**Hand-over after a visit to a potato growers' co-operative**

Their members need to kill potato haulm before harvest without herbicide. They want a tractor-mounted electric desiccator, which wets the crop and then drives high-voltage current through it. We expect to sell 20 a year.

- **Work:** 9 m wide, over twelve rows at 750 mm. Each row needs its share of power, even where growth differs.
- **Power:** 80 kW from a 400 V supply, all day, in dust, rain and 35 °C. The plants need 1.6 to 5.5 kV DC.
- **Liquid:** 250 l/ha at up to 8 km/h, on the leaf for at least 3 s before the current. At least 4 ha per fill.
- **Ground:** contact is kept over humps and dips of 100 mm, and with the tractor leaning 4°.
- **Tractor:** 200 hp, 8.45 t, 3.15 m wheelbase. The rear tyres are 2.4 m over their outsides and end 60 mm ahead of the lower hitch pins.
- **Hitches, ISO 730:** rear category 3, lifting 70 kN; front category 2, lifting 35 kN.
- **Supplies:** PTO at 1,000 rpm, 45 mm with 20 splines; oil at 180 bar and 40 l/min; 12 V ISOBUS sockets at both ends.
- **Weight:** at most 14.5 t in all with the tank full, and a fifth of the weight on the front axle at any fill.
- **Road:** 3.0 m wide and 4.0 m high, mirrors aside. The driver changes from field to road from the seat, within two minutes.
- **Safety:** electrodes dead within 5 s if the tractor stops, the driver leaves or a door opens.
- **Repair:** members have a saw, a drill, a welder and hand tools.
- **Cost:** €100,000 to build, without the tractor, and almost nothing for tooling.

We are an ordinary farm-machinery builder. We machine, form, weld and paint metal, work plastics and rubber, and assemble electrics. Foundries, forges, moulders and component dealers supply the rest.

---

### What the brief fixes

Nineteen nozzles at 500 mm wet 9.5 m. At 8 km/h and 250 l/ha they take 9.5 × 8 × 250 / 600 = 32 l/min. The 80 kW, with a tenth allowed for losses in the gearbox and alternator, asks 89 kW of the PTO, or 850 N m at 1,000 rpm.

The hard part is the road. A 9 m boom carrying loose, live mats must fit within 3.0 m and stay clear of the tyres.

### Main choices

| Question | Chosen | Alternative, and why it loses |
|---|---|---|
| Power | Alternator on the PTO | An engine set adds about a tonne and overruns the weight margin |
| Liquid | Tank and spray boom in front | At the rear, the liquid has no 3 s to act and the front axle loses load |
| High voltage | Twelve converters, one a row | With one large converter, a dense row takes current from the others |
| Folding | About upright axes, in two parts | Folding upward turns the deck pivots upright, so the decks swing loose |
| Lift | Ram with a rope over a sheave | A direct ram with 1,800 mm of stroke, standing 0.85 m up, passes 4.4 m when out |
| Ground following | One swinging frame a row | A parallelogram adds arms and pivots; the deck already levels itself on its electrodes |

The spray boom is about 9 m ahead of the first electrodes. At 8 km/h (2.2 m/s) that gives 4 s.

The 1,300 l of liquid sits 4.85 m ahead of the rear axle and adds 1.3 × 4.85 / 3.15 = 2.0 t to the front axle. The rear module, estimated at 2.9 t and 2.4 m behind that axle with the boom open, takes off 2.9 × 2.4 / 3.15 = 2.2 t.

### From the PTO to the plant

A 1:1.5 gearbox turns a four-pole alternator at 1,500 rpm, which gives 50 Hz. The set is rated at 100 kVA and the drive shaft at 1,100 N m. A rectifier makes 560 V DC. Each channel takes 12 A, so twelve give 12 × 560 × 12 = 80.6 kW. Four switched transformer ratios cover 1.6 to 5.5 kV.

If 12 kW stays in the cabinet as heat, the two roof fans' 1,800 m³/h warms by 12,000 / (0.5 × 1.2 × 1,005) = 20 K. Clogged filters will make that worse. At 35 °C outside, the air leaves at 55 °C, so the derating of alternator, breaker and converters must be worked out.

A separate interlock holds both contactors and the converters' enable line. It wants the driver seated, over 1.5 km/h from two sensors, the boom and hitch down, doors and panels shut, and sound insulation and earthing. Only the start button in the cab closes it again.

### Mats that stay on the ground

Each row has four electrode combs of alternating polarity, 230 mm apart. Their 40 mm flanges leave 190 mm of insulating surface between rows. The carriers and hanger frames are acetal, so the live combs do not hang from earthed steel. The deck pivot pins and the cover screws are polyamide for the same reason.

Twelve hangers carry seven decks, five of them two rows wide. The hanger is 540 mm long and works at 45°. Stops let it swing from 20° to 90° below level, or to 70° in the middle. The deck can rise 540 × (sin 45° − sin 20°) = 197 mm. It can fall 158 mm, or 126 mm in the middle.

The boom rolls 5° each way on a 40 mm pin. A small cylinder damps it in work and centres it before lifting. Pulling at 100 bar on a 325 mm lever, it gives 942 mm² × 10 MPa × 0.325 m = 3.1 kN m.

### Lifting and folding past the tyres

Hanging free, hanger and fingers reach about 1.5 m below their pivot, so the boom must rise before it folds. It travels 1,750 mm up, and 50 mm down for suspension.

- **Lift:** the boom weighs about 8.4 kN, so the ram carries 16.8 kN. On a 63 mm bore that is 54 bar. At 180 bar the rope pulls 28 kN.
- **Rope:** it is 12 mm thick and runs on a 270 mm pitch circle, 22.5 times its diameter.
- **Inner fold:** the inner wing turns forward and its outer hinge stops at y = 1,555, about 0.5 m behind the tyres. The 50/28 cylinder pulls 13.5 kN at 100 bar on at least 187 mm, giving 2.5 kN m. A 270 kg wing with its centre about 1.7 m out needs 0.39 kN m on a 5° slope.
- **Outer fold:** this wing turns 180° back beside the inner one. A cylinder on a plain lever would lose its arm within that swing, so it works through two links.
- **Hinge pins:** the wing's weight puts 270 × 9.81 × 1.7 / 0.34 = 13 kN on each 30 mm pin. Its two 12 mm bushes see 18 MPa.

On the road, pegs on the wings sit in catches on the mast, and two 25 mm bolts carry the carriage.

### Taking the load to the hitch

With the boom open, the rear module's centre is about 1.4 m behind the pins. The top link pulls 28.4 × 1.4 / 0.685 = 58 kN. Two flat stays take this down to the base at about 34 kN each. Across a bolt hole, (60 − 17.5) × 12 = 510 mm² sees 67 MPa, and 200 MPa at three times the load. S355 allows that as a single load; fatigue at the holes and the lugs' welds has still to be worked out.

### Making twenty a year

The tooling limit rules out moulds and dies of our own. Even the 240 hanger frames a year are routed from plate. The tank is a bought moulding.

| Pieces | Material | Process, and what it asks |
|---|---|---|
| Base, mast, trusses, front frame | S355 | Sawn box section and laser-cut plate, welded; hitch eyes and the rear boom's hinge eyes finished in line afterwards |
| Cabinet skins, doors, ducts | DC01, 1.5 to 3 mm | Laser cut, folded where needed; relief at the corners |
| Hitch pins; pivot pins | 42CrMo4; C45 | Turned, induction hardened, ground |
| Hanger frames, carriers | Acetal | Routed from plate, drilled, tapped |
| Slide blocks | Acetal | Sawn from planed bar; steel shims take up the welded mast's scatter |
| Combs | Stainless spring steel 301, 1.2 mm | Laser cut, folded |
| Deck covers; skirts | ASA; EPDM | Cut from sheet; the skirts are flat rubber that droops |
| Converter heat sinks | Aluminium 6063-T6 | Sawn from a finned extrusion |

The generator set, drive shaft, cylinders, cable chain, transformers, switchgear, pump, valves and nozzles are bought.

### Cables, assembly and service

Three high-voltage trunks, two oil hoses and a bus lead rise through a cable chain to the boom. Feeders bow over each outer hinge, and every rear wing and every door has its own earth wire.

1. Weld the base and mast; fit the legs and generator.
2. Lower the wired cabinet over the generator; fit the stays, drive shaft and doors.
3. Fit the ram and sheave, then the carriage with the centre frame.
4. Pin on the wings and their cylinders; hang the decks.
5. Build the front module and hitch up both ends.

Converters come out sideways behind the service panels. Pivot pins of 25 mm and over have grease nipples.

### Verdict on the brief

| Target | Verdict |
|---|---|
| 9 m, twelve rows, each with its share | Met: 12 × 750 mm, one 6.7 kW channel a row |
| 80 kW at 400 V, 1.6 to 5.5 kV | Met on ratings from about 1.8 kV up; at 1.6 kV the limit of 3.8 A a row leaves 12 × 1.6 × 3.8 = 73 kW, so the transformers' lowest range must give 80 / (12 × 1.6) = 4.2 A. All-day running in dust, rain and 35 °C to be tested, once the derating is known |
| 250 l/ha at 8 km/h | Met: 32 of the pump's 70 l/min |
| 3 s on the leaf | Met: 4 s |
| 4 ha a fill | Met: 1,300 / (250 × 9.5 / 9) = 4.9 ha |
| Humps and dips of 100 mm | Met where a whole deck moves: 197 mm up, 126 mm down at the worst one. Where one row of a double deck dips alone, contact rests on the fingers' spring, which gives only about 10 mm under the deck's weight: missed. Each double deck must become two single ones, to be tested; how the outermost then rests when folded has to be worked out |
| 4° lean | Range met: 5° each way; how well the floating boom settles is to be tested |
| PTO power | 89 kW of the tractor's 147 kW. Oil takes up to 40 × 180 / 600 = 12 kW; whether the other 46 kW covers driving at 8 km/h and the tractor's own losses must be worked out |
| Oil and 12 V | Met: the pump needs 70 × 20 / 600 = 2.3 of the oil's 12 kW; the 12 V loads take 46 of 60 A behind and 19 of 25 A in front |
| Hitch lift | Met by estimate: up to about 33 of 70 kN behind and, with ballast, 25 of 35 kN in front, as the modules tilt a little while they rise |
| 14.5 t | Met by estimate: 11.6 to 11.8 t dry, at most 13.2 t with all tanks full, or 13.7 t with ballast |
| A fifth on the front axle | Probably missed with an empty tank: if the tractor alone puts 40 % in front, 3.4 + 0.6 − 2.2 = 1.8 t of 11.6 to 11.8 t remain, or about 15 %. It then needs 0.5 t of front ballast, level with the tank's middle: (1.8 + 0.5 × 4.85 / 3.15) / 12.3 = 21 %; to be weighed |
| 3.0 m wide | Met only at nominal sizes: 2.96 m. That leaves 20 mm a side for play and sway, but 1 mm at a hanger's stop, 80 mm from its pivot, moves the lowest fingers 1,500 / 80 = 19 mm. The tolerances must be summed before release, and the width measured on the first machine |
| 4.0 m high | Met: 3.56 m level, about 3.92 m with the hitch at its highest |
| Field to road from the seat | Missed in part: the boom folds from the cab, where the lift takes 1,750 / 100 = 18 s and the folds are still to be timed, but two earthing chains are hung up by hand. Each needs a 12 V winch with an insulating cord, worked from the cab |
| Dead within 5 s | To be tested; the bleed resistors are meant to take 2 s |
| Farm repair | Met in part: welded frames can be mended; hardened pins, converter boards and potted transformers are exchanged |
| €100,000, almost no tooling | Not costed, which must be done before release; served by sawn and laser-cut parts, the bought tank and one lift ram. The heat sink's finned section needs a die if no stock section fits |

One trade-off and one miss remain. The decks may be laid down only while rolling forward, because at rest they would stand on end; the controller therefore lifts the boom again if the tractor stops partway. Neighbouring combs keep 60 mm of air. Staggering the rows by 45 mm in all still leaves a 15 mm strip that no comb sweeps; the stagger must grow to over 60 mm.

The model that follows still lacks the single decks, the ballast, the chain winches, the 4.2 A transformers and the wider stagger. It can't be released until it has all five.

design.py (build123d, millimetres) builds the pieces and their assembly, and ends with product, the parts list, where each made piece names the folder of its shop programs. Its other words: bodies: what moves as one, the first standing still; joins: how the copies of a body hold; joints: a tree, each at 0 in the pose drawn; stops: copies that meet at the end of a range; loops: pins that close a linkage; couples: gears, screws, belts and cables; rolls: how it runs on the floor; cables: drawn only; order: each copy with the way it comes from, and how far; show: about six seconds of the product at work; along: threaded on before the wire is fixed; carries: the load of its use; yearly: how many are made in a year; spec: the ratings, loads, sizes and flows of such a product; drives: what moves each axis; tools: tool points with their payload. Part 1 of 8:

FILE: design.py
"""Tractor-mounted electric desiccator: a front sprayer wets the crop, and twelve high-voltage units behind the tractor kill it.
x runs along the boom to the right and y forward; the origin is on the ground under the middle of the rear truss."""
from collections import defaultdict, namedtuple
from math import asin, atan2, ceil, copysign, cos, degrees, dist, radians, sin, sqrt, tan

from build123d import *


X, Y, Z = Vector(1, 0, 0), Vector(0, 1, 0), Vector(0, 0, 1)
SIDES = {-1: "left", 1: "right"}

# Materials and finishes
S355, DC01, C45, ALLOY, STAINLESS = "structural steel S355", "steel DC01", "steel C45", "alloy steel 42CrMo4", "stainless steel 304"
ACETAL, ASA, EPDM = "acetal (POM)", "ASA", "rubber EPDM"
GREY, BLACK, YELLOW, ZINC = "#b9bcc2 paint", "#1c1c1f paint", "#e0b400 paint", "zinc steel"
WHITE_PLASTIC, GREY_PLASTIC, BLACK_PLASTIC, RED_RUBBER, EARTH_GREEN = "#dcdde2 plastic", "#a9abae plastic", "#17171a plastic", "#a8493f rubber", "#4c6a1c rubber"

# Fasteners, pins and bushes
CLEAR = {3: 3.4, 4: 4.5, 5: 5.5, 6: 6.6, 8: 9, 10: 11, 12: 13.5, 16: 17.5, 20: 22}  # ISO 273, medium
PITCH = {3: 0.5, 4: 0.7, 5: 0.8, 6: 1, 8: 1.25, 10: 1.5, 12: 1.75, 16: 2, 20: 2.5, 22: 1.5, 24: 3}
PIN_PLAY, PIN_END_PLAY, PIN_HEAD, PIN_COLLAR, PIN_TAIL, PIN_CHAMFER = 0.2, 0.8, 6, 8, 8, 1.5
RELIEF_R, RELIEF_FLAT, RELIEF_RAMP = 0.6, 1.5, 1.5
RINGS = {16: (15.2, 1), 20: (19, 1.2), 25: (23.9, 1.2), 30: (28.6, 1.5), 40: (37.5, 1.75)}  # DIN 471: groove, thickness
BUSH_WALL, BUSH_FLANGE = 2, 1.5
WASHER_D, WASHER_T, SLEEVE_D, SLEEVE_WALL, SLEEVE_HOLE = 18, 1.6, 20, 4.5, 20.5
NUT_HOLE, NUT_LENGTH = {6: 9, 8: 11, 10: 13}, {6: 14, 8: 17, 10: 21}  # blind rivet nuts, as set
LINCH_D, LINCH_HOLE, LINCH_AT, LINCH_TAIL, LINCH_REACH, LINCH_TAB_T = 11, 12, 12, 32, 44, 6  # ISO 730 linch pin hole
STUD_D, STUD_H, STUD_RING, SUNK_HEAD = 14, 20, 11, 17.92  # earth stud, with the height of its ring terminal; head of ISO 10642 M8
BUFFER_D, BUFFER_H, HEAVY_BUFFER_D, HEAVY_BUFFER_H = 30, 15, 70, 30
GREASED_FROM, GREASE_WAY, GREASE_PORT, NIPPLE_SEAT = 25, 6.8, 4, 9  # pins of this size and over have a nipple
BOLT_D, BOLT_REACH, BOLT_STROKE, BOLT_EYE, BOLT_CASE, BOLT_FLANGE_T, BOLT_SCREW = 25, 55, 30, 32, (60, 130), 12, 45  # transport locks
SHEET_PILOT, SHEET_CLEAR = 3.8, 5.5  # holes for 4.8 tapping screws
EDGE_BREAK = 0.4  # on cut edges that a hand meets
DRAIN_D, DRAIN_AT = 10, 15  # from the shut, low end of a tube that is open above
BOARD_SIDE, BOARD_T = 423, 2  # warning board, DIN 11030

# Outside diameters of cables and hoses
POWER_D, TRUNK_D, FEEDER_D, LEAD_D, BUS_D, SIGNAL_D, HOSE_D, PILOT_D, SUCTION_D, DELIVERY_D, EARTH_D, FAN_D = 16, 24, 12, 10, 10, 6, 16, 12, 38, 25, 9, 4

# Cylinders: bore, rod, stroke, closed length between pins, pin, fork gap and cheek
Ram = namedtuple("Ram", "bore rod stroke closed pin gap cheek")

# Base and headstock; sections are (width, height, wall)
BASE_TOP, RAIL_X = 860, 620
SIDE_BEAM, CROSS_BEAM, HITCH_BEAM = (100, 150, 10), (100, 100, 5), (150, 150, 10)
BASE_REAR, BASE_FRONT, MAST_ROOT_T = 460, 1935, 20
BASE_Z, BASE_BOTTOM = BASE_TOP - SIDE_BEAM[1] / 2, BASE_TOP - SIDE_BEAM[1]
BASE_MID, CROSS_LENGTH = (BASE_REAR + MAST_ROOT_T + BASE_FRONT) / 2, 2 * RAIL_X - SIDE_BEAM[0]
HEADSTOCK_Y = BASE_FRONT - HITCH_BEAM[0] / 2
HITCH_X, HITCH_REACH, HITCH_MAST, HITCH_LUG_T, HITCH_GAP = 505, 75, 685, 20, 54  # ISO 730 category 3
HITCH_Y, HITCH_TOP_Z = BASE_FRONT + HITCH_REACH, BASE_Z + HITCH_MAST
HITCH_GRIP = HITCH_GAP + 2 * HITCH_LUG_T
LOWER_PIN, TOP_PIN, LOWER_EYE, TOP_EYE = (36.6, HITCH_GRIP), (31.75, HITCH_GRIP), 37.4, 32.2  # ISO 730 category 3
HITCH_LUG = [(-HITCH_REACH, -50, 0), (0, 0, 48), (-HITCH_REACH, 50, 0)]
HEAD_LEG, HEAD_TUBE, HEAD_LENGTH, HEAD_LEG_X = SIDE_BEAM, HITCH_BEAM, 380, (480, 85)
STAY, STAY_SKEW, STAY_BOLTS, STAY_START, STAY_LUG_T = (60, 12), 15, (3, 45), 235, 20
STAY_FOOT, STAY_WINDOW, HEAD_CAP = (150, 180, 20), (40, 100), 160
BELLY_T, MOUNT_Y, MOUNT_PAD = 1.5, (600, 1660), (40, 120, 20)
FLOOR_HALF, FLOOR_ENTRY, FLOOR_SEAL_FREE = (650, 645), (430, 1560), 25
LEG, LEG_SOCKET, SOCKET_LENGTH, LEG_FOOT = (40, 60, 4), (50, 70, 4), 120, (180, 180, 10)  # under 0.4 MPa on the ground, ISO 4254-1
LEG_CLAMP_Z, LEG_PLAY = 35, (LEG_SOCKET[1] - LEG[1]) / 2 - LEG_SOCKET[2]
Leg = namedtuple("Leg", "length stowed drop")  # stowed: from the foot to the lower bolt hole
REAR_LEG, FRONT_LEG = Leg(1050, 270, 510), Leg(600, 110, 420)
HEADSTOCK_PARKING_LEG = REAR_LEG._replace(length=860)  # stowed, it stays under the mudguard with the hitch at its highest
INSULATOR, EARTH_LINK, EARTH_FALL, EARTH_TRAIL = (50, 60), (10, 65, 36), 9, 3  # wire, pitch and width of a link
EARTH_Y, CHAIN_HOOK_Y = 1650, 950  # under each side beam
HEIGHT_SENSOR_X, HEIGHT_SENSOR, SPEED_RADAR = 300, (70, 50), (90, 110, 100)  # under the hitch beam

# Generator set: IEC 315 feet
GENERATOR_FEET_X, GENERATOR_FEET_Y, GENERATOR_PAD, GENERATOR_FOOT_T = 254, (740, 1197), (110, 70, 25), 22
GENERATOR_HOLE = 28  # IEC 60072 frame 315, for M24
SHAFT_HEIGHT, GEAR_CENTRES, GEAR_RATIO, GEARBOX_DEPTH = 315, 150, 1.5, 220
GENERATOR_Z = BASE_TOP + GENERATOR_PAD[2] + SHAFT_HEIGHT
GEARBOX_Y, PTO_Z, PTO_D = 1390, GENERATOR_Z - GEAR_CENTRES, 45

# Mast: each rail is a post with a web and a flange behind it
MAST_POST, MAST_BOTTOM, MAST_TOP = (80, 100, 5), 535, 3390
MAST_ROOT_Z, ROOT_CHEEK, MAST_EYE = (610, 960), (85, 10), (3330, 25)
MAST_Y = BASE_REAR - MAST_POST[1] / 2
TRACK, WEB_T, FLANGE_T, MAST_CAP_T, RIB_T = 150, 6, 10, 10, 6
TRACK_Y = BASE_REAR - MAST_POST[1] - TRACK / 2
RIB_Z, BUFFER_INSET, FOOT_BUFFER_INSET, BOOM_SWITCH_AT = (1600, 2320, 2840), 24, 42, (390, 760)
STIFFENER, STIFFENER_AT, STIFFENER_SLOPE = (140, 35), (265, 1538), 48
MAST_TIE, TIE_TOP, TIE_Y, TIE_BOLT_X, TIE_END_T, TIE_END_BOLT_Y = (80, 60, 5), 2095, 400, 95, 15, 16
TIE_Z, TIE_END_X = TIE_TOP - MAST_TIE[1] / 2, RAIL_X - MAST_POST[0] / 2 - TIE_END_T
RAM_Y, RAM_FOOT_Z, SHELF_T, ROPE_X = 240, 850, 20, 135
RAM_SHELF, GUSSET_X, GUSSET_T, GUSSET_DEPTH = (-190, 85, 180), (-80, 50), 15, 60  # left, right and rear edge
CATCH_Z, CATCH_FOOT, CATCH_T, CATCH_SHOE = 3075, (80, 275, 15), 15, (535, 80, 10)
CATCH_X = RAIL_X + MAST_POST[0] / 2 + CATCH_FOOT[2]
PEG_Y, PEG_WINDOW = 382, (44, 40)  # about the pegs' tips, as the folded wings' weight leans them forward
CATCH_BOLTS = [(y, z) for y in (-26, 26) for z in (40, 220)]
CATCH_ARM = [(0, 0), (CATCH_SHOE[0], 0), (CATCH_SHOE[0], 5), (390, 70, 5), (390, 40, 5), (270, 40, 40), (150, 200, 20), (150, 250, 10), (0, 250)]
CATCH_CAP = (150, 60, 6)
CATCH_WINDOW = [(35, 35, 8), (190, 35, 8), (70, 130, 8)]

# Cabinet, about the middle of its plan
CAB_TUBE, CAB_HALF, CAB_Y, CAB_TOP = (40, 40, 3), 640, 1130, 3170
CAB_BOTTOM, CAB_POST = BASE_TOP + MOUNT_PAD[2], CAB_HALF - CAB_TUBE[0] / 2
SHELF_RAILS_Z, PLATE_RAIL_Z = (2475, 2800), 1580
CAB_BRACE_Y, CAB_BRACE_Z = (-485, 570), (1650, 1710)  # a diagonal in each side runs from a mount, through the mullion, to the far post
SKIN_T, THICK_T, ROOF, ROOF_LIP = 2, 3, 1330, 32
GASKET_T, GASKET_FREE, SEAL_T = 4, 6, 3  # foam is squeezed by a third
PTO_HOLE, CABLE_ENTRY, REAR_ENTRY, FRONT_ENTRY = 230, (170, 60), (22, 2150), (-330, 1700)
ENTRY_HOLES = {"Rear": (4, 42), "Front": (5, 32), "Floor": (7, 22)}  # count and pitch
DOOR, DOOR_Z, DOOR_Y, DOOR_LAP, DOOR_SWING = (595, 1530, 20), 1695, 302, 14, 137
DOOR_VENT, DOOR_VENT_SIDE, DOOR_LATCH, DOOR_SWITCH, DOOR_LAMP = (30, 540), 265, (-220, 0), (125, -135), (135, -30)
DOOR_BOND_Y, DOOR_BOND_Z = 560, (1600, 2200)  # earth studs on the post and on the door
BOND_TAIL, BOND_CRANK, BOND_BOW = 120, 15, (600, 480)  # a door's earth wire: straight run and angle at each terminal, and the crown of its slack
BUTTON_HOLE, BUTTON_NECK = 22.5, 22  # IEC 60947-5-1 panel hole
DOOR_HINGE_Z, DOOR_HINGE_D, DOOR_HINGE_RISE, DOOR_KNUCKLE, DOOR_PIN = 600, 16, 13, 50, 8
PANEL, PANEL_Z, PANEL_LAP, PANEL_SCREWS, PANEL_SHOULDER = (1240, 640), 2810, 36, (570, 300), 12
LOUVRE, LOUVRES_X, LOUVRE_SLOT, LOUVRE_GRID = (425, 515, 16), (-265, 305), (62, 9), ((4, 95), (16, 29))
HANDLES_X, HANDLE_Z, HANDLE_SPAN = (25, 570), -108, 120
VENT_Y, VENT_COLLAR, VENT_LID, VENT_POST, FAN_HOLE, FAN_SCREW = (-270, 310), (520, 370, 165), (600, 450, 18), 30, 260, 140
INTAKE, INTAKE_AT, INTAKE_FAN, INTAKE_FAN_Z = (420, 630, 140), (270, 1685), 320, 130
DUCT, DUCT_AT, DUCT_PORT = (410, 1000, 95), (365, 2630), (320, 200)
Cover = namedtuple("Cover", "width height z columns rows")  # screwed to a housing, z above its middle
DUCT_COVER, INTAKE_COVER, COVER_LAP = Cover(390, 940, 0, 3, 4), Cover(255, 190, -142, 2, 2), 30
LIFTING_EYE, LIFTING_EYE_Y = (40, 20, 8), 460
EYE_SLOT = (14, 56, 3)  # in the roof round a lifting eye, with room for its weld
GUARD_CONE, GUARD_CONE_Y, GUARD_FLANGE = (280, 5), 1900, (360, 6, 165)  # ISO 4254-1: it laps the shaft's guard by over 50
AERIAL_Z, AERIAL_T, AERIAL_ARM, AERIAL_AT = 3030, 8, [(0, -130), (260, -30, 10), (260, 15, 10), (0, 15)], 235

# Inside the cabinet
SWITCH_PLATE, SWITCH_FLANGE = (1150, 1560, 2490), 70  # length, bottom, top
SWITCH_WINDOW, SWITCH_WINDOW_Z = 240, (2290, 2390)
CONVERTER_X, CONVERTER_Y, CABLE_SLOT, CABLE_SLOT_X = 350, (-400, 0, 400), (64, 240), 58
SINK, SINK_BASE, SINK_FIN, SINK_FINS, SINK_FOOT = (480, 250, 50), 10, 5, 11, (25, 5)
SINK_SCREW = (200, SINK[1] / 2 + 14)
PCB, PCB_CORNER, PCB_X, PCB_SCREWS, PCB_PLUG_SCREW, PCB_PAD_T = (200, 160, 1.6), 3, -130, (93, 73), 24, 1
PCB_LEGS_X, PCB_LEG_SCREW, PCB_SHOULDER, PCB_PAD_FREE, SINK_FANS = (-28, 42), 43, 4, 1.2, (5, 46, 28)
PCB_PLUGS = {"link": (-84, 17.5), "primary": (84, 25), "control": (-84, -52), "sense": (84, -42)}
TRANSFORMER, TRANSFORMER_X, TRANSFORMER_SCREW = (180, 190, 165), 115, 103
Gear = namedtuple("Gear", "y z width height depth")  # switchgear on the plate
BREAKER, CONTACTOR, DISTRIBUTION = Gear(-400, 1780, 140, 250, 110), Gear(-110, 1780, 120, 200, 150), Gear(0, 2110, 1040, 180, 170)
CONTROLLER, SAFETY_RELAY, MONITOR, COLLECTOR = Gear(430, 1800, 220, 170, 55), Gear(140, 1800, 45, 110, 115), Gear(230, 1800, 75, 110, 110), Gear(0, 2110, 1000, 180, 150)
EARTH_RELAY, HV_INTERLOCK, DOOR_SWITCH_Y, DOOR_SWITCH_SCREW = Gear(430, 1800, 110, 200, 110), Gear(76, 1800, 45, 110, 115), 90, 26
CONTACTOR_PITCH, GEAR_LUG, INTERLOCK_AT, INTERLOCK_SCREWS = 170, 12, (550, 568), (-12, -35)

# Lift: a ram pushes a sheave up, and the rope over it doubles the travel
LIFT, RAM_BORE, RAM_ROD, RAM_OUTSIDE, RAM_TOP = 1750, 63, 45, 76, 2120
SAG, FOLD_LIFT, ROAD_LIFT = 50, 1600, 1720  # travel below the working height; where the wings fold; where the boom rests on its bolts
PRESSURE_AT, PRESSURE_SENSOR = (-30, 75, 225), (22, 60)  # on the ram's valve
RAM_STROKE = (LIFT + SAG) / 2
SHEAVE_Z, SHEAVE_T, SHEAVE_RIM, ROPE_D = 2340, 25, 12, 12
SHEAVE_HOLES, SHEAVE_HOLE_D = (80, 6), 50  # radius and count
ROPE_KEEPER, ROPE_STUD, ROPE_TAKE_UP, ROPE_SLEEVE = (ROPE_X + SHEAVE_RIM + 8, 30), 130, 60, 110  # radius and angle of the keeper bolts
YOKE_DROP, YOKE_BASE, YOKE_WIDTH = 160, (90, 80, 25), 80
STEADY_T = 10
CARRIAGE_TUBE, CARRIAGE_Y, CARRIAGE_Z = (80, 80, 5), 105, (700, 1440)
CHEEK_X, CHEEK_T, CARRIAGE_BOTTOM = 556.5, 15, CARRIAGE_Z[0] - CARRIAGE_TUBE[1] / 2
SLIDE_BLOCK, SLIDE_SHIM, SLIDE_BOLT_Y = (147, 120, 40), (130, 100, 3), 45
SLIDE_CHAMFER, LIFT_BOLT_RISE = 8, 115
SLIDE_Z = (MAST_BOTTOM + HEAVY_BUFFER_H + SAG + SLIDE_BLOCK[1] / 2, MAST_TOP - BUFFER_H - LIFT - SLIDE_BLOCK[1] / 2)
LOCK_SLOT_Z = [SLIDE_Z[0] + LIFT_BOLT_RISE + height + (BOLT_EYE - BOLT_D) / 2 for height in (ROAD_LIFT, LIFT)]
PIVOT_Z, ROLL, SADDLE_GAP, SADDLE_T, SADDLE_WIDTH, BRIDGE_Z = 1080, 5, 100, 15, 140, 1405
PIVOT_PIN, PIVOT_BOSS, SADDLE_RIB = (40, SADDLE_GAP + 2 * SADDLE_T), (70, 96), (60, 8)
ROLL_STOP_AT, ROLL_STOP, YAW_PAD_X, YAW_PAD, YAW_SCREW_X, YAW_SINK = (530, 10), (50, 20), 370, (140, 60, 24), 45, 22
WEAR_PLATE = (200, 140, 10)
DAMPER, DAMPER_X, SMALL_LUG_T, SMALL_LUG_R = Ram(40, 20, 80, 270, 16, 13, 10), (100, 410), 12, 20
DAMPER_FOOT = (170, 70, 10)  # reach of the post along the chord, inward and outward, and height of its toe
SMALL_PIN = (DAMPER.pin, DAMPER.gap + 2 * DAMPER.cheek)

# Cable chain: links that rise from the mast, turn over, and fall to the carriage
CHAIN_PITCH, CHAIN_WIDTH, CHAIN_HEIGHT, CHAIN_SIDE, CHAIN_END, CHAIN_FOOT = 100, 270, 70, 14, 60, 8
CHAIN_RISE, CHAIN_BENDS, CHAIN_FALL, CHAIN_SPARE = 3, 8, 12, ceil(SAG / 2 / CHAIN_PITCH)
CHAIN_TURN, CHAIN_STUD, CHAIN_SHELF_T = 180 / CHAIN_BENDS, 24, 15
CHAIN_JOINTS = CHAIN_SPARE + CHAIN_BENDS + ceil(LIFT / 2 / CHAIN_PITCH) - 1
CHAIN_MOVING_Y = TIE_Y - CHAIN_PITCH / tan(radians(CHAIN_TURN / 2))
CHAIN_MOVING_Z = TIE_TOP + STEADY_T + (CHAIN_RISE - CHAIN_FALL) * CHAIN_PITCH

# Wing knuckles: one thick ear with two bushes between two thin ones; the sheave runs on the same pin
EAR_T, OUTER_EAR_T, EAR_GAP, EAR_R = 25, 15, 29, 40
HINGE_PIN = (30, EAR_GAP + 2 * OUTER_EAR_T)
HINGE_SEAT, EAR_OFFSET = HINGE_PIN[0] + 2 * BUSH_WALL, (EAR_GAP + OUTER_EAR_T) / 2

# Rear truss, stated for the right side
CHORD, POST, LIGHT_CHORD, BRACE, LIGHT_BRACE = (60, 60, 4), (80, 60, 5), (40, 60, 3), (50, 40, 3), (30, 30, 2)
LOW_Z, TOP_Z, TOP_SLOPE = 680, 1270, -3.3
LOW_TOP, LOW_BOTTOM, TRUSS_FACE = LOW_Z + CHORD[0] / 2, LOW_Z - CHORD[0] / 2, CHORD[1] / 2
SPANS = {"Centre": (-835, 835), "Inner": (845, 2245), "Outer": (2255, 4500)}  # the lower chords
CENTRE_POST_X, INNER_POSTS_X, OUTER_POST_X = 700, (950, 2170), 2330
END_POST_X, END_POST_TOP = SPANS["Outer"][1] - CHORD[0] / 2, 1470
PIVOT_PLATE, CENTRE_BRACE_X, INNER_BRACE_Z = (180, 20), (160, 600), (760, 1130)
OUTER_BRACES_X = [(2930, 2440), (3000, 3470), (3990, 3660), (4050, 4390)]  # foot and head
INNER_HINGE, OUTER_HINGE, KNUCKLE_Z = (840, 145), (2250, -140), (780, 1120)
INNER_FOLD, OUTER_FOLD, CHORD_CAP_T = 90, 180, INNER_HINGE[0] - SPANS["Centre"][1]
PEG, PEG_TAPER, PEG_X, HORN_X, HORN_BACK, HORN_RISE = (40, 110, 12), 35, 1070, 3419, 95, 145  # they enter the catches
FOLD_STOP, FOLD_STOP_X, FOLD_STOP_CAP_T = (40, 40, 3), 950, 10  # behind the inner wing's root post
FOLD_STOP_Y = 2 * OUTER_HINGE[1] + TRUSS_FACE + BUFFER_H  # the seat of its buffer
CONDUIT, CONDUIT_X, CONDUIT_RISE, CONDUIT_TAB_T = (25, 2), (2430, 3200), 30, 4
EAR_WEB, LEVER_PRONG = (34, 174, 10), 25  # the web's ends from the hinge, and its thickness
INNER_RAM, INNER_RAM_FOOT, INNER_RAM_HEAD, INNER_RAM_Z = Ram(50, 28, 400, 630, 25, 27, 16), (40, -130), (675, -70), 900
OUTER_RAM, OUTER_RAM_FOOT = Ram(50, 28, 365, 810, 25, 27, 16), (1090, OUTER_HINGE[1] - 5)
LINK_PIVOT, LINK_LENGTH, LINK_WIDTH, ROCKER_T, ROCKER_TIE, LUG_R = (120, 55), 230, 56, 10, 20, 32  # from the outer hinge
ROCKER_OFFSET = (EAR_T + ROCKER_T + 1) / 2
CLEVIS_PIN, ROCKER_PIN = (25, HINGE_PIN[1]), (25, 2 * ROCKER_OFFSET + ROCKER_T)
KNUCKLE_PIN = (25, ROCKER_PIN[1] + 1 + 2 * OUTER_RAM.cheek)
KNUCKLE = (OUTER_HINGE[0], OUTER_HINGE[1] + LINK_PIVOT[1] - sqrt(LINK_LENGTH ** 2 - LINK_PIVOT[0] ** 2))

# What the truss carries
UNIT = 750
UNITS_X = {"Centre": (-UNIT / 2, UNIT / 2), "Inner": (1.5 * UNIT, 2.5 * UNIT), "Outer": (3.5 * UNIT, 4.5 * UNIT, 5.5 * UNIT)}
CURTAIN_T, CURTAIN_BOTTOM, GUARD_T, GUARD_TOP = 4, 430, 5, 835
GUARD_SPANS = {"Centre": (-640, 640), "Inner": (1005, 2240), "Outer": (2260, 4440)}
GUARD_SCREWS = {"Centre": (3, 580), "Inner": (3, 500), "Outer": (4, 680)}  # count and pitch
PLUGS_X, PLUG_Z, PLUG_SCREW_Z = {"Centre": (-510, 510), "Inner": (1400, 1730), "Outer": (2560, 3470, 4300)}, 770, 35
JUNCTION_X, JUNCTION_RISE, JUNCTION_BOX, VALVE_BLOCK, BOX_SCREWS_X = 600, 12, (300, 200, 130), (240, 90, 90), (-100, 100)
FEEDER_GLANDS, TRUNK_GLANDS, GLAND_H = [(132 - 16 * k, -50 - 34 * (k % 2)) for k in range(12)], [(40 - 60 * k, -122) for k in range(3)], 20  # M20 and M32
BOND_Z = (900, 1000)  # earth studs
BEACON_X, LAMP_X, LAMP_Z, LAMP_ARM_T = 2170, 3830, 865, 12
MARKER_Z, MARKER_SLOPE, MARKER, BOARD_SCREW_Z, MARKER_SCREW_Z = 760, 26, (570, 110, 10), 150, 25
HOOP_Z, HOOP_D, HOOP_REACH, HOOP_SPAN, HOOP_R = 930, 10, 100, 70, 25
FORK_PLATE = [(0, -105, 8), (80, 0, 15), (80, 90, 10), (30, 90, 5), (30, 20, 25), (-30, 20, 25), (-30, 90, 5), (-80, 90, 10), (-80, 0, 15)]
KEEPER_T, KEEPER_Z, KEEPER_DEPTH, KEEPER_BOLT_Y, KEEPER_PAD_Z, KEEPER_Y = 20, 617, 50, 30, 690, -TRUSS_FACE - 1 - YAW_PAD[2]

# Hangers: an H frame that ends in a wide yoke
HANGER_Z, HANGER_LENGTH, HANGER_SLOPE, HANGER_T = 620, 540, 45, 30
HANGER_LEG_X, YOKE_LEG_X, HANGER_BAR, HANGER_TAIL, RUNG_AT, YOKE_AT = 240, 336, 38, 18, 180, 350
FLOAT, CENTRE_FLOAT, STOP_R, STOP_HEAD, STOP_SLOT, HANGER_LUG_T, SHOULDER_D = (-25, 45), (-25, 25), 80, 16, 17, 10, 12
HANGER_PLAY, HANGER_BORE = 3.5, 12.5  # room for the welded lugs and for the acetal's growth in the sun
HANGER_LUG_X = HANGER_LEG_X + HANGER_BAR / 2 + HANGER_PLAY

# Decks, about the pivot in the hanger's yoke
DECKS = [(-5 * UNIT, 2), (-3.5 * UNIT, 1), (-2 * UNIT, 2), (0, 2), (2 * UNIT, 2), (3.5 * UNIT, 1), (5 * UNIT, 2)]  # middle, units
DECK_Y, DECK_Z = -HANGER_LENGTH * cos(radians(HANGER_SLOPE)), HANGER_Z - HANGER_LENGTH * sin(radians(HANGER_SLOPE))
DECK_LENGTH, DECK_GAP, COVER_T, COVER_SLOPE = 900, 20, 5, 3
DECK_PITCH = (HANGER_SLOPE - COVER_SLOPE - 90, 39)
COVER_Y, COVER_SCREW_Y, COVER_NOTCH_X = -413, 230, YOKE_LEG_X - HANGER_BAR / 2 - 3
CARRIER_T, CARRIER_TOP, CARRIER_BOTTOM, CARRIER_TAIL, CARRIER_HEEL = 20, 72, -25, -795, 150
CARRIER_X = YOKE_LEG_X - HANGER_BAR / 2 - (CARRIER_T + 1) / 2
DECK_PIN_D, DECK_PIN_PLAY, DECK_PIN_GRIP = 16, 0.3, HANGER_BAR + CARRIER_T + 2  # room for the polyamide to swell
ELECTRODES_Y, ELECTRODE_T, ELECTRODE_R, ELECTRODE_SLOPE = (-70, -300, -530, -760), 1.2, 5, 60
ELECTRODE_FLANGE, ELECTRODE_SHOE, ELECTRODE_BACK, FINGERS = 40, 30, 50, 10
COMB_WIDTH, COMB_STAGGER, FINGER_GAP = 690, 15, 10  # staggered rows sweep part of the air gap between two units
POLES, LEAD_X, LEAD_HOLE = (1, -1, 1, -1), 220, 20  # each row has its terminal on the side of its pole
SKIRT_T, SKIRT_LENGTH, SKIRT_SLOPE, SKIRT_R = 4, 330, 36, 30
STRIP, CLAMP_STRIP = (30, 6), (30, 12)  # under a comb and under a skirt
SKIRT_Y, SKIRT_SCREWS = COVER_Y - DECK_LENGTH / 2 + 20, (9, 75)  # count to a unit, and pitch
BUMPER = (30, 20)
SIDE_GUARD, SIDE_GUARD_DROP, SIDE_SKIRT, SIDE_SCREW_X = 200, 110, 170, 55

# Front tank, about the middle of its floor
TANK, TANK_Y, TANK_Z, TANK_WALL, TANK_R, TANK_TAPER = (1400, 900, 1210), 7900, 1050, 8, 80, 4
WAIST_Z, WAIST_GAP, WAIST_INSET, FLUTE_Y, FLUTE_R, FLUTE_DEPTH = 725, 32, 25, 135, 60, 18
NECK_D, NECK_H, LID_SKIRT = 420, 45, 35
OUTLETS_X, OUTLET_Y, OUTLET_D, OUTLET_LENGTH = (0, -250), -250, 40, 60  # suction, and the return that stirs the tank
BELT, BELT_END_X, BELT_Z = (75, 10), 400, TANK_Z + WAIST_Z - 0.5
TANK_GAP, TANK_PAD, TANK_PAD_Z = 12, (36, 100, 15), 1670  # rubber takes up the moulding's scatter
BELT_LINER, BELT_GAP, BELT_SLOT = (700, 80, 8), 7, 24  # the liner bears on the shoulders of the waist and holds the tank down

# Front frame
FRONT_X, FRONT_BEAM, FRONT_TOP, FRONT_POST_TOP = 435, (60, 100, 6), 2200, 1860
FRONT_REAR_Y, FRONT_POST_Y = TANK_Y - TANK[1] / 2 - TANK_GAP - FRONT_BEAM[1], TANK_Y + (TANK[1] + CHORD[1]) / 2 + TANK_GAP
FRONT_BASE_Z, FRONT_FACE_Y = TANK_Z - FRONT_BEAM[1] / 2, FRONT_POST_Y + CHORD[1] / 2
FRONT_REACH, FRONT_MAST, FRONT_LUG_T = 70, 610, 15  # ISO 730 category 2
FRONT_GRIP, HITCH_POST_Y, FRONT_HITCH_Y = FRONT_BEAM[0] + 2 * FRONT_LUG_T, FRONT_REAR_Y + FRONT_BEAM[1] / 2, FRONT_REAR_Y - FRONT_REACH
FRONT_LOWER_PIN, FRONT_TOP_PIN, FRONT_LOWER_EYE, FRONT_TOP_EYE = (28, FRONT_GRIP), (25.5, FRONT_GRIP), 28.7, 25.9  # ISO 730 category 2
FISH_PLATE = (460, 350, 120)  # reach along the beam and up the post, and the radius between
TANK_BEARERS_Y, RINSE_BOLT_X, FRONT_LEG_Y = (-130, 250), 300, 8380
FILLER_X, FILLER_NECK, FILLER_TAIL, FILLER_ARM_T, FILLER_Z, RINSE_INLET = 820, 50, 40, 10, 1030, (330, 0, 130)  # the rinse tank's filler
JOB_COMPUTER = (130, 200, 60)
PUMP_PLATE, PUMP_PLATES_Z, FITTINGS_X, FITTING_BOLT_Z = (920, 320, 10), (1340, 2030), (-280, 0, 280), 130

# Spray boom, stated for the right side
SPRAY_TUBE, SPRAY_Z, SPRAY_TOP_Z, SPRAY_WING_TOP_Z = (40, 40, 3), 1490, 1835, 1690
SPRAY_CHORD, SPRAY_POST, SPRAY_Y = (50, 30, 3), (40, 50, 3), FRONT_FACE_Y + SPRAY_TUBE[1] / 2
SPRAY_STRUT_X, SPRAY_HINGE_X, SPRAY_EAR, SPRAY_EARS_Z, SPRAY_POST_Z = 1080, 1440, 40, (1530, 1720), (1455, 1765)
SPRAY_PIN, SPRAY_FOLD = (20, 2 * SMALL_LUG_T + BUSH_FLANGE), 90
SPRAY_RAM, SPRAY_RAM_FOOT, SPRAY_RAM_HEAD = Ram(32, 18, 220, 490, 16, 13, 10), (830, -110), (1530, -110)  # behind the boom
SPRAY_BOLT_AT, SPRAY_BRACKET = (-110, -60), (140, 15)  # from the hinge
TIP_HINGE_X, TIP_END_X, TIP_SWING, TIP_BACK, TIP_STUB = 4090, 4600, 90, 24, 50
LATTICE_D, LATTICE_R, LATTICE_RUNS = 14, 40, 6
PIPE, PIPE_Z, NOZZLE_PITCH, PIPE_PORT, PIPE_TAB_T = (20, 1.5), 1410, 500, 10, 4
PIPES = {"Centre": (0, 5, 100), "Wing": (2750, 6, 35), "Tip": (4500, 1, 80)}  # middle, nozzles, overhang
PIPE_INLET = {"Centre": 1, "Wing": -1, "Tip": -1}  # the end that is fed
PIPE_TABS_X = {"Centre": (-750, 750), "Wing": (1750, 2850, 3750), "Tip": (4450,)}
FRONT_BOARD_AT, BOARD_POST = (1215, 2200), (40, 40, 4)

# The tractor is a bought carrier; its outside, hitches and power take-off are drawn, but not its steering or front-wheel drive
ROOT, GREEN, TRIM = "tractor", "#1f4a2b paint", "#1b1b1e plastic"
Wheel = namedtuple("Wheel", "x y r rim width lugs")
REAR_WHEEL, FRONT_WHEEL = Wheel(905, 3050, 980, 570, 590, 20), Wheel(920, 6200, 760, 460, 460, 18)
HUB_D, HUB_LENGTH, TREAD = 160, 100, 55
FENDER_R, FENDER_ARC, FENDER_X = 1320, (48, 142), (600, 930, 1190)
CAB_ROWS = [(1700, 760, 2720, 4400), (2270, 830, 2700, 4450), (3000, 790, 2800, 4330)]  # height, half width, rear, front
CAB_WINDOWS_Y, CAB_GLASS_Z = ((2930, 3590), (3660, 4280)), (2290, 2960)
CAB_ROOF_ROWS = [(3000, 800, 2740, 4400), (3070, 880, 2640, 4660), (3120, 870, 2660, 4660), (3165, 780, 2780, 4560), (3185, 600, 3000, 4350)]
HOOD_ROWS = [(4455, 480, 2260), (5400, 480, 2270), (6100, 470, 2250), (6600, 440, 2190), (6800, 400, 2110)]  # y, half width, top
HOOD_BOTTOM, GRILLE_Y, GRILLE_TOP = 1650, 6250, 2080
LINK_ROOT, ROCKSHAFT, LIFT_ARM_END, TOP_LINK_ROOT, LIFT_ROD_SHARE = (2880, 680), (2860, 1560), (2470, 1610), (2780, 1380), 0.46  # (y, z)
LINK_T, LINK_PIN, LIFT_ROD_T, HITCH_SWING = 50, 36, 30, (-24, 24)
FRONT_LINK_ROOT, FRONT_TOP_ROOT, FRONT_SWING = (6600, 930), (6700, 1500), (-45, 5)
PTO_CROSSES_Y, PTO_YOKE, PTO_SLIDE, PTO_FACE_Y = (1840, 2480), 200, 80, 2690
YOKE_BOLT = (-42, 20, PTO_YOKE - 20)
PTO_SHIELD, STOP_BOX_AT, STOP_BOX = (150, 250, 4), (390, 3750, 2350), (80, 50)  # ISO 500 master shield
SEAT_Y, SEAT_Z, SEAT_PAD = 3460, 2200, (80, 8)

# Where cables and hoses run
LANE_Y, LANE_Z, LANE_PITCH = 42, 1166, 12  # along the truss, one above another
HINGE_BOW, DOOR_LOOP = 130, (600, 510, 1280)  # slack: the rise of the leads over an outer hinge, and the foot of the loop to a door's buttons
CHAIN_HOSES_X, BASE_HOSES_X, COUPLERS_X, COUPLER_Z = (-75, -100), (-20, -45, 30), (-150, -185, 150), 1640
BELLY_HOSES_X, BELLY_Z, CAB_EXIT = (-215, -240, 200), BASE_BOTTOM - 12, (650, 4060, 1670)
COUPLER_LOOP_Y, COUPLER_LOOP_Z = (2480, 2200), 620  # the rear oil hoses hang in a loop that is still slack with the hitch at its lowest
UNDER_FLOOR_Z = BASE_TOP - 45
NOSE_Y, NOSE_REACH, NOSE_BEND = 6750, 130, 6  # loops to the front module: the couplers' face, the reach before it, and their bends in diameters
NOSE_CABLES_Z, NOSE_HOSES_Z = 1010, 880  # how low they hang
HANGER_LEAD = [(110, 90, 70), (130, RUNG_AT, 25), (40, YOKE_AT, 25), (250, 420, 170)]  # x, way along and rise: two ties between two slack bows
DECK_TIE = (120, -150, 8)


# ---------------------------------------------------------------- Features that the pieces share
pieces, symmetry = {}, {}


def made(name, material, finish, flip="z", **more):
    """Lists a piece that the shop makes. flip: the axis across which it is symmetric, so that it serves left and right."""
    pieces[name] = {"folder": name.lower().replace(" ", "_"), "material": material, "finish": finish, **more}
    symmetry[name] = flip
    return lambda make: make


def bought(name, sold_as, finish=ZINC, grams=None, material="steel", flip="x", **more):
    """Lists a piece that is bought."""
    pieces[name] = {"bought": sold_as, "finish": finish, "material": material, **({"grams": grams} if grams else {}), **more}
    symmetry[name] = flip
    return lambda make: make


def thread(d, start, way, length, male=False):
    return {"male": male, "d": d, "pitch": PITCH[d], "from": list(start), "to": list(Vector(start) + way * length)}


def polar(r, angle, about=(0, 0)):
    return about[0] + r * cos(radians(angle)), about[1] + r * sin(radians(angle))


def grid(xs, ys, *rest):
    return [(x, y, *rest) for x in xs for y in ys]


def both(value):
    return -value, value


def middle(span):
    return (span[0] + span[1]) / 2


def row(count, pitch):
    return [(k - (count - 1) / 2) * pitch for k in range(count)]


def at(x=0, y=0, z=0, along=X, up=Z):
    return Plane((x, y, z), x_dir=along, z_dir=up).location


def across(x=0, y=0, z=0):
    """Stands a plate across the machine, with its top side to the rear."""
    return at(x, y, z, X, -Y)


def lengthwise(x=0, y=0, z=0):
    """Stands a plate along the machine, with its top side to the right."""
    return at(x, y, z, Y, X)


def upright(x, y, z0, z1):
    """Stands a tube between two heights, with its width along x."""
    return at(x, y, (z0 + z1) / 2, Z, Y)


def facing(x, y, z, way):
    return at(x, y, z, Y if abs(way.X) > 0.9 else X, way)


def outline(corners):
    """A polygon; a corner (x, y, r) is rounded."""
    with BuildSketch() as sketch:
        Polygon(*[c[:2] for c in corners], align=None)
        for x, y, r in (c for c in corners if len(c) > 2 and c[2]):
            fillet(sketch.vertices().sort_by_distance((x, y, 0))[0], r)
    return sketch.sketch


def lobes(circles):
    """The outline drawn taut round circles (x, y, r), counter-clockwise; r = 0 is a sharp corner."""
    flanks = []
    for a, b in zip(circles, [*circles[1:], circles[0]]):
        normal = degrees(atan2(b[1] - a[1], b[0] - a[0]) + asin((a[2] - b[2]) / dist(a[:2], b[:2]))) - 90
        flanks.append((polar(a[2], normal, a), polar(b[2], normal, b)))
    with BuildSketch() as sketch:
        with BuildLine():
            for (start, end), (onward, _) in zip(flanks, [*flanks[1:], flanks[0]]):
                flank = Line(start, end)
                if dist(end, onward) > 1e-6:
                    TangentArc(end, onward, tangent=flank % 1)
        make_face()
    return sketch.sketch


def panel(x0, x1, y0, y1, r=0):
    return outline([(x0, y0, r), (x1, y0, r), (x1, y1, r), (x0, y1, r)])


def rect(width, height, r=0):
    return panel(*both(width / 2), *both(height / 2), r)


def block(x0, x1, y0, y1, z0, z1, r=0, mode=Mode.ADD):
    """A box in the part being built; r rounds its edges along z."""
    extrude(Pos(0, 0, z0) * panel(x0, x1, y0, y1, r), z1 - z0, dir=Z, mode=mode)


def boss(starts, way, d, length, mode=Mode.ADD):
    """Round bosses in the part being built, from each start along a way."""
    with Locations(*[facing(*start, way) for start in starts]):
        Cylinder(d / 2, length, align=(Align.CENTER, Align.CENTER, Align.MIN), mode=mode)


def bore(starts, way, d, depth):
    boss(starts, way, d, depth, Mode.SUBTRACT)


def hexagon(flats, z0, z1, mode=Mode.ADD):
    with BuildSketch(Plane.XY.offset(z0)) as sketch:
        RegularPolygon(flats / 2, 6, major_radius=False)
    extrude(sketch.sketch, z1 - z0, dir=Z, mode=mode)


def turned(profile, mode=Mode.ADD):
    """A profile of (radius, z) revolved in the part being built."""
    revolve(Plane.XZ * outline(profile), Axis.Z, mode=mode)


def pierce(t, holes=(), windows=()):
    """Cuts holes (x, y, d) and windows (sketches) through a sheet that lies about z = 0."""
    for d in {h[2] for h in holes}:
        bore([(x, y, -t / 2) for x, y, size in holes if size == d], Z, d, t)
    if windows:
        extrude(Sketch([face for w in windows for face in w.faces()]), t / 2, dir=Z, both=True, mode=Mode.SUBTRACT)


def plate(shape, t, holes=(), windows=()):
    """A flat piece, t thick about z = 0."""
    with BuildPart() as part:
        extrude(shape, t / 2, dir=Z, both=True)
        pierce(t, holes, windows)
    return part.part


def rims(part, way):
    """The outlines and windows of the faces that lie furthest up (Z) or down (-Z), each with its face; round holes are left out."""
    return [(face, wire) for face in part.faces().group_by(Axis((0, 0, 0), way))[-1] for wire in face.wires() if len(wire.edges()) > 1]


def deburred(blank, edge):
    """A blank with its rims chamfered; an edge of 0 leaves it as it is cut."""
    with BuildPart() as part:
        add(blank)
        if edge:
            chamfer([line for way in both(Z) for _, wire in rims(part.part, way) for line in wire.edges()], edge)
    return part.part


def brushed(blank, t, edge):
    """A folded sheet, t thick, with the cut edges of both its skins broken; round holes are left out."""
    with BuildPart() as part:
        add(blank)
        if edge:
            normals = defaultdict(list)
            for face in part.faces():
                for line in face.edges():
                    normals[line].append(face.normal_at(line @ 0.5))
            chamfer([line for line, pair in normals.items() if pair[0].dot(pair[-1]) < 0.5 and abs(line.length - t) > 0.01 and not line.is_closed], edge)
    return part.part


def folded(path, t, r):
    """The section of a sheet whose middle follows a path, with inside radius r at each bend."""
    points = [Vector(p) for p in path]
    ways = [(b - a).normalized() for a, b in zip(points, points[1:])]
    skins = {1: [], -1: []}
    for point, before, after in zip(points, [ways[0], *ways], [*ways, ways[-1]]):
        mitre, turn = Z.cross(before + after) / (1 + before.dot(after)), before.cross(after).Z
        for hand, skin in skins.items():
            corner = point + mitre * (hand * t / 2)
            skin.append((corner.X, corner.Y, 0 if abs(turn) < 1e-9 else r if turn * hand > 0 else r + t))
    return outline(skins[-1] + skins[1][::-1])


def tray(width, height, depth, t, holes=(), windows=()):
    """A sheet about z = 0 with four flanges folded toward -z at a radius of t; the sizes are outside ones.
    The corner welds that shut it are not drawn."""
    relief, rim = 2 * t + 0.5, t / 2 - depth
    with BuildPart() as part:
        for plane, span, run in ((Plane.XZ, width, height), (Plane.YZ, height, width)):
            half = (span - t) / 2
            extrude(plane * folded([(-half, rim), (-half, 0), (half, 0), (half, rim)], t, t), run / 2 - relief, both=True)
        pierce(t, holes, windows)
    return part.part


def tube(section, length, start=0, end=0, holes=()):
    """Box section (y, z, wall; EN 10219) along x about its middle, with mitred ends.
    A hole (x, offset, way, d) is drilled through the wall that faces that way."""
    w, h, wall = section
    lean = [tan(radians(mitre)) * w for mitre in (start, end)]
    with BuildPart() as part:
        with BuildSketch(Plane.YZ):
            RectangleRounded(w, h, 2 * wall)
            RectangleRounded(w - 2 * wall, h - 2 * wall, wall, mode=Mode.SUBTRACT)
        extrude(amount=length / 2 + (2 * w if start or end else 0), both=True)
        if start or end:
            cuts = outline([(-length / 2 - lean[0], -w), (length / 2 - lean[1], -w), (length / 2 + lean[1], w), (-length / 2 + lean[0], w)])
            extrude(cuts, h, both=True, mode=Mode.INTERSECT)
        for x, offset, way, d in holes:
            bore([(x, way.Y * w / 2, offset) if way.Y else (x, offset, way.Z * h / 2)], -way, d, wall + 1)
    return part.part


def rounded_ends(blank, edge):
    """A tube along x whose ends lie open, deburred inside and out; an edge of 0 leaves it as it is sawn."""
    with BuildPart() as part:
        add(blank)
        if edge:
            faces = part.faces().filter_by(GeomType.PLANE).sort_by(Axis.X)
            fillet([*faces[0].edges(), *faces[-1].edges()], edge)
    return part.part


Strut = namedtuple("Strut", "cut place")


def strut(a, b, start, end):
    """A tube across the machine from a to b (x, z), between faces that slope by start and end: its length and mitres, and its place."""
    slope = degrees(atan2(b[1] - a[1], b[0] - a[0]))
    mitres = [round((slope - face) % 180 - 90, 6) for face in (start, end)]
    return Strut((dist(a, b), *mitres), at((a[0] + b[0]) / 2, 0, (a[1] + b[1]) / 2, Vector(b[0] - a[0], 0, b[1] - a[1]), -Y))


def pin_blank(d, play, length):
    """A headed pin along -z in the part being built, with a grinding relief under the head."""
    r, head = (d - play) / 2, round(d + PIN_COLLAR) / 2
    relief = [(r, -RELIEF_FLAT - RELIEF_RAMP), (r - RELIEF_R, -RELIEF_FLAT), (r - RELIEF_R, 0, RELIEF_R)]
    turned([(0, -length), (r - PIN_CHAMFER, -length), (r, PIN_CHAMFER - length), *relief, (head, 0), (head, PIN_HEAD), (0, PIN_HEAD)])


def pin(d, grip):
    """A pivot pin, grooved for a circlip; a large one is drilled to bring grease to the middle of its eye."""
    (groove, t), flank = RINGS[d], -grip - PIN_END_PLAY
    with BuildPart() as part:
        pin_blank(d, PIN_PLAY, grip + PIN_TAIL)
        turned([(groove / 2, flank), (groove / 2, flank - t - 0.1), (d, flank - t - 0.1), (d, flank)], Mode.SUBTRACT)
        if d >= GREASED_FROM:
            bore([(0, 0, PIN_HEAD)], -Z, 8, NIPPLE_SEAT)
            bore([(0, 0, PIN_HEAD)], -Z, GREASE_WAY, PIN_HEAD + grip / 2 + GREASE_PORT)
            bore([(0, 0, -grip / 2)], X, GREASE_PORT, d)
    return part.part


def hitch_pin(d, grip):
    """A pin that is drawn by hand, cross drilled for a linch pin."""
    with BuildPart() as part:
        pin_blank(d, 0, grip + LINCH_TAIL)
        bore([(d / 2, 0, -grip - LINCH_AT)], -X, LINCH_HOLE, d)
    return part.part


def bush(d, length):
    """A flanged bush, with its flange on z = 0."""
    r, seat = d / 2, d / 2 + BUSH_WALL
    with BuildPart() as part:
        turned([(r, -length), (seat - 0.5, -length), (seat, 1 - length), (seat, 0), (seat + 5, 0), (seat + 5, BUSH_FLANGE), (r, BUSH_FLANGE)])
    return part.part


def sleeve(length):
    """Keeps a bolt from crushing a box section; along -z from the face under the bolt's head."""
    with BuildPart() as part:
        boss([(0, 0, 0)], -Z, SLEEVE_D, length)
        bore([(0, 0, 0)], -Z, SLEEVE_D - 2 * SLEEVE_WALL, length)
    return part.part


def fork(ram, gap, way):
    """A cylinder's clevis about the origin, with its root toward way x; gives the length to the root's far face."""
    r, throat = ram.pin, 2.4 * ram.pin
    root = throat + ram.cheek
    extrude(Rot(0, 0, 90 - 90 * way) * lobes([(0, 0, r), (root, -r, 0), (root, r, 0)]), gap / 2 + ram.cheek, both=True)
    block(*both(throat), *both(r), *both(gap / 2), mode=Mode.SUBTRACT)
    bore([(0, 0, -gap / 2 - ram.cheek)], Z, ram.pin, gap + 2 * ram.cheek)
    return root


def ports(ram):
    """Where a cylinder's two ports stand along its barrel."""
    first = 2.4 * ram.pin + ram.cheek + 18
    return first, first + ram.stroke + ram.bore - 20


def barrel(ram):
    with BuildPart() as part:
        root = fork(ram, ram.gap, 1)
        boss([(root, 0, 0)], X, ram.bore + 10, ram.stroke + ram.bore + 10)
        boss([(x, 0, 0) for x in ports(ram)], Z, 18, ram.bore / 2 + 18)
        bore([(root + 5, 0, 0)], X, ram.bore, ram.stroke + ram.bore / 2)
        bore([(root + 5, 0, 0)], X, ram.rod + 0.1, ram.closed)
    return part.part


def piston_rod(ram, gap):
    with BuildPart() as part:
        root = fork(ram, gap, -1)
        boss([(root + 5 - ram.closed, 0, 0)], X, ram.rod, ram.closed - 2 * root)
        boss([(root + 5 - ram.closed, 0, 0)], X, ram.bore - 0.1, ram.bore / 2)
    return part.part


def screw(d, length, head, socket=0):
    """A screw along -z: its shank, a head revolved from (radius, z), and a hexagon socket."""
    top = head[-1][1]
    with BuildPart() as part:
        turned([(0, -length), (0.4 * d, -length), (d / 2, 0.1 * d - length), *head, (0, top)])
        if socket:
            hexagon(socket, top - 0.35 * d, top, Mode.SUBTRACT)
    return part.part


def button_screw(d, length):
    return screw(d, length, [(d / 2, 0), (0.875 * d, 0), (0.85 * d, 0.18 * d), (0.4 * d, 0.55 * d)], 0.62 * d)


def hex_bolt(d, length, flats, head):
    with BuildPart() as part:
        add(screw(d, length, [(d / 2, 0)]))
        hexagon(flats, 0, head)
    return part.part


def lock_nut(d, flats, height):
    with BuildPart() as part:
        hexagon(flats, 0, height)
        boss([(0, 0, height)], Z, 0.9 * flats, 0.3 * d)
        bore([(0, 0, 0)], Z, d, 2 * height)
    return part.part


def circlip(size):
    """Drawn without its lugs."""
    groove, t = RINGS[size]
    with BuildPart() as part:
        boss([(0, 0, 0)], Z, size + 6, t)
        bore([(0, 0, 0)], Z, groove, t)
        block(0, size, *both(t), 0, t, mode=Mode.SUBTRACT)
    return part.part

# ---------------------------------------------------------------- Standard parts
@bought("Board screw, nylon patch", "pan head shoulder screw DIN 923 M3, shoulder 4 x 2.6", grams=1, threads=[thread(3, (0, 0, -PCB[2] - PCB_PAD_T), -Z, 4.5, True)])
def make_board_screw():
    """Its shoulder seats on the heat sink, and so sets the squeeze of the thermal pad."""
    r, seat = PCB_SHOULDER / 2, PCB[2] + PCB_PAD_T
    return screw(3, seat + 4.5, [(1.5, -seat), (r, -seat), (r, 0), (3.5, 0), (3.5, 1.4), (3, 1.8)], 2)


@bought("Screw M6x12, nylon patch", "ISO7380 M6x12", "stainless steel")
def make_screw_m6x12():
    return button_screw(6, 12)


@bought("Screw M6x20, nylon patch", "ISO7380 M6x20", "stainless steel")
def make_screw_m6x20():
    return button_screw(6, 20)


def washer_screw(length):
    with BuildPart() as part:
        boss([(0, 0, 0)], Z, WASHER_D, WASHER_T)
        add(Pos(0, 0, WASHER_T) * button_screw(6, length))
    return part.part


@bought("Washer screw M6x20, nylon patch", "button head screw M6 x 20 with captive conical spring washer 18", "stainless steel", 8, "stainless steel", threads=[thread(6, (0, 0, 0), -Z, 20 - WASHER_T, True)])
def make_washer_screw_m6x20():
    return washer_screw(20)


@bought("Washer screw M6x25, nylon patch", "button head screw M6 x 25 with captive conical spring washer 18", "stainless steel", 9, "stainless steel", threads=[thread(6, (0, 0, 0), -Z, 25 - WASHER_T, True)])
def make_washer_screw_m6x25():
    return washer_screw(25)


def nut_thread(d):
    return [thread(d, (0, 0, -NUT_LENGTH[d]), Z, d + 2)]


def rivet_nut(d):
    """Along -z from the wall's face; its flush head and the bulge behind the wall are not drawn."""
    length = NUT_LENGTH[d]
    with BuildPart() as part:
        turned([(d / 2, -length), (NUT_HOLE[d] / 2, -length), (NUT_HOLE[d] / 2, 0), (d / 2 + 0.5, 0), (d / 2 + 0.5, d + 2.5 - length), (d / 2, d + 2 - length)])
    return part.part


@bought("Rivet nut M6", "knurled blind rivet nut M6, flush head", grams=3, threads=nut_thread(6))
def make_rivet_nut_m6():
    return rivet_nut(6)


@bought("Rivet nut M8", "knurled blind rivet nut M8, flush head", grams=6, threads=nut_thread(8))
def make_rivet_nut_m8():
    return rivet_nut(8)


@bought("Rivet nut M10", "knurled blind rivet nut M10, flush head", grams=9, threads=nut_thread(10))
def make_rivet_nut_m10():
    return rivet_nut(10)


@bought("Earth stud", "weld stud M8 x 20 with toothed washer, ring terminal and nut", "brass", 20)
def make_earth_stud():
    with BuildPart() as part:
        turned([(0, 0), (STUD_D / 2, 0), (STUD_D / 2, 12), (4, 12), (4, STUD_H), (0, STUD_H)])
        hexagon(13, 12, STUD_H - 2)
    return part.part


@bought("Linch pin", "linch pin 11 x 50 with spring ring", grams=70, flip="y")
def make_linch_pin():
    """Along -z from its head, with the ring snapped down round the end of the hitch pin."""
    with BuildPart() as part:
        add(screw(LINCH_D, 50, [(LINCH_D / 2, 0), (9, 0), (9, 12), (6, 15)]))
        block(0, 17, *both(5), 2, 11)
        with Locations(facing(14.5, 0, 25 - LINCH_REACH, X)):
            Torus(27, 1.5)
    return part.part


@bought("Stop screw, nylon patch", "ISO4762 M10x35")
def make_stop_screw():
    return screw(10, 35, [(5, 0), (8, 0), (8, 9), (7, 10)], 8)


@bought("Countersunk screw M8x40, nylon patch", "ISO10642 M8x40")
def make_countersunk_screw():
    return screw(8, 40, [(4, 4 - SUNK_HEAD / 2), (SUNK_HEAD / 2, 0)], 5)


@bought("Bolt M10x25, thread lock", "ISO4017 M10x25")
def make_bolt_m10x25():
    return hex_bolt(10, 25, 16, 6.4)


@bought("Bolt M10x40, nylon patch", "ISO4017 M10x40")
def make_bolt_m10x40():
    return hex_bolt(10, 40, 16, 6.4)


@bought("Bolt M10x55, thread lock", "ISO4017 M10x55")
def make_bolt_m10x55():
    return hex_bolt(10, 55, 16, 6.4)


@bought("Bolt M10x90", "ISO4017 M10x90")
def make_bolt_m10x90():
    return hex_bolt(10, 90, 16, 6.4)


@bought("Bolt M10x100, thread lock", "ISO4017 M10x100")
def make_bolt_m10x100():
    return hex_bolt(10, 100, 16, 6.4)


@bought("Bolt M16x40, thread lock", "ISO4017 M16x40")
def make_bolt_m16x40():
    return hex_bolt(16, 40, 24, 10)


@bought("Bolt M24x45, thread lock", "ISO4017 M24x45")
def make_bolt_m24x45():
    return hex_bolt(24, 45, 36, 15)


@bought("Nut M20", "ISO4032 M20")
def make_nut_m20():
    with BuildPart() as part:
        hexagon(30, 0, 18)
        Hole(10)
    return part.part


@bought("Lock nut M10", "ISO7040 M10")
def make_lock_nut_m10():
    return lock_nut(10, 16, 8.4)


@bought("Lock nut M20", "ISO7040 M20")
def make_lock_nut_m20():
    return lock_nut(20, 30, 18)


@bought("Circlip 16", "circlip DIN 471 16", "stainless steel", material="stainless spring steel")
def make_circlip_16():
    return circlip(16)


@bought("Circlip 20", "circlip DIN 471 20", "stainless steel", material="stainless spring steel")
def make_circlip_20():
    return circlip(20)


@bought("Circlip 25", "circlip DIN 471 25", "stainless steel", material="stainless spring steel")
def make_circlip_25():
    return circlip(25)


@bought("Circlip 30", "circlip DIN 471 30", "stainless steel", material="stainless spring steel")
def make_circlip_30():
    return circlip(30)


@bought("Circlip 40", "circlip DIN 471 40", "stainless steel", material="stainless spring steel")
def make_circlip_40():
    return circlip(40)


@bought("Rubber buffer", "rubber buffer 30 x 15 with M8 stud", "black rubber", 25, "rubber NR", threads=[thread(8, (0, 0, 0), -Z, 10, True)])
def make_rubber_buffer():
    return screw(8, 10, [(4, 0), (BUFFER_D / 2, 0), (BUFFER_D / 2, BUFFER_H)])


@bought("Heavy buffer", "rubber buffer 70 x 30, 70 Shore A, with M10 stud", "black rubber", 230, "rubber NR", threads=[thread(10, (0, 0, 0), -Z, 18, True)])
def make_heavy_buffer():
    return screw(10, 18, [(5, 0), (HEAVY_BUFFER_D / 2, 0), (HEAVY_BUFFER_D / 2, HEAVY_BUFFER_H)])


@bought("Grease nipple", "grease nipple DIN 71412 A, M8", grams=5, threads=[thread(8, (0, 0, 0), -Z, 6, True)])
def make_grease_nipple():
    with BuildPart() as part:
        add(screw(8, 6, [(4, 0), (2.2, 3), (2.2, 5), (3.25, 7), (2, 10)]))
        hexagon(9, 0, 3)
    return part.part


LOCKING_BOLT = "locking bolt actuator 12 V 20 W: hardened bolt 25, stroke 30, motor with self-locking screw, 500 N, and stroke encoder"
BOLT_GUIDE, BOLT_COLLAR = 60, 10


def bolt_seat(y=0):
    """The holes in the plate that carries a locking bolt."""
    return [(0, y, BOLT_D), *grid(both(BOLT_SCREW), [y], 10)]


@bought("Locking bolt case", LOCKING_BOLT, BLACK, 1400)
def make_locking_bolt_case():
    """On its flange; the bolt shoots toward -z."""
    half, height = BOLT_CASE[0] / 2, BOLT_CASE[1]
    with BuildPart() as part:
        block(*both(BOLT_SCREW + 15), *both(half), 0, BOLT_FLANGE_T, 10)
        block(*both(half), *both(half), 0, height, 8)
        bore([(0, 0, 0)], Z, BOLT_D - PIN_PLAY / 2, BOLT_GUIDE)
        bore([(0, 0, BOLT_GUIDE)], Z, BOLT_D + BOLT_COLLAR + 1, BOLT_STROKE + BOLT_COLLAR)
        bore(grid(both(BOLT_SCREW), [0], 0), Z, CLEAR[10], BOLT_FLANGE_T)
    return part.part


@bought("Locking bolt", LOCKING_BOLT, "chrome", 620)
def make_locking_bolt():
    r, collar, neck = (BOLT_D - PIN_PLAY) / 2, (BOLT_D + BOLT_COLLAR) / 2, BOLT_GUIDE + BOLT_STROKE
    with BuildPart() as part:
        turned([(0, -BOLT_REACH), (r - 4, -BOLT_REACH), (r, 8 - BOLT_REACH), (r, neck), (collar, neck), (collar, neck + BOLT_COLLAR), (0, neck + BOLT_COLLAR)])
    return part.part


# ---------------------------------------------------------------- Base, headstock and mast
HEAD_LEG_RUN = strut((HEAD_LEG_X[0], BASE_TOP), (HEAD_LEG_X[1], HITCH_TOP_Z - HEAD_TUBE[1] / 2), 0, 0)
STAY_OUT, STAY_AHEAD = Vector(polar(1, STAY_SKEW)), Vector(polar(1, 90 + STAY_SKEW))
STAY_RUN, STAY_RISE = (HEADSTOCK_Y - GENERATOR_FEET_Y[0]) / STAY_AHEAD.Y, HITCH_TOP_Z - BASE_TOP - STAY_FOOT[2]
STAY_SLOPE, STAY_SPAN = degrees(atan2(STAY_RISE, STAY_RUN)), dist((0, 0), (STAY_RUN, STAY_RISE))
STAY_ROOT = at(*Vector(HEAD_LENGTH / 2, HEADSTOCK_Y, HITCH_TOP_Z) - STAY_AHEAD * STAY_RUN - Z * STAY_RISE, STAY_AHEAD, STAY_OUT)
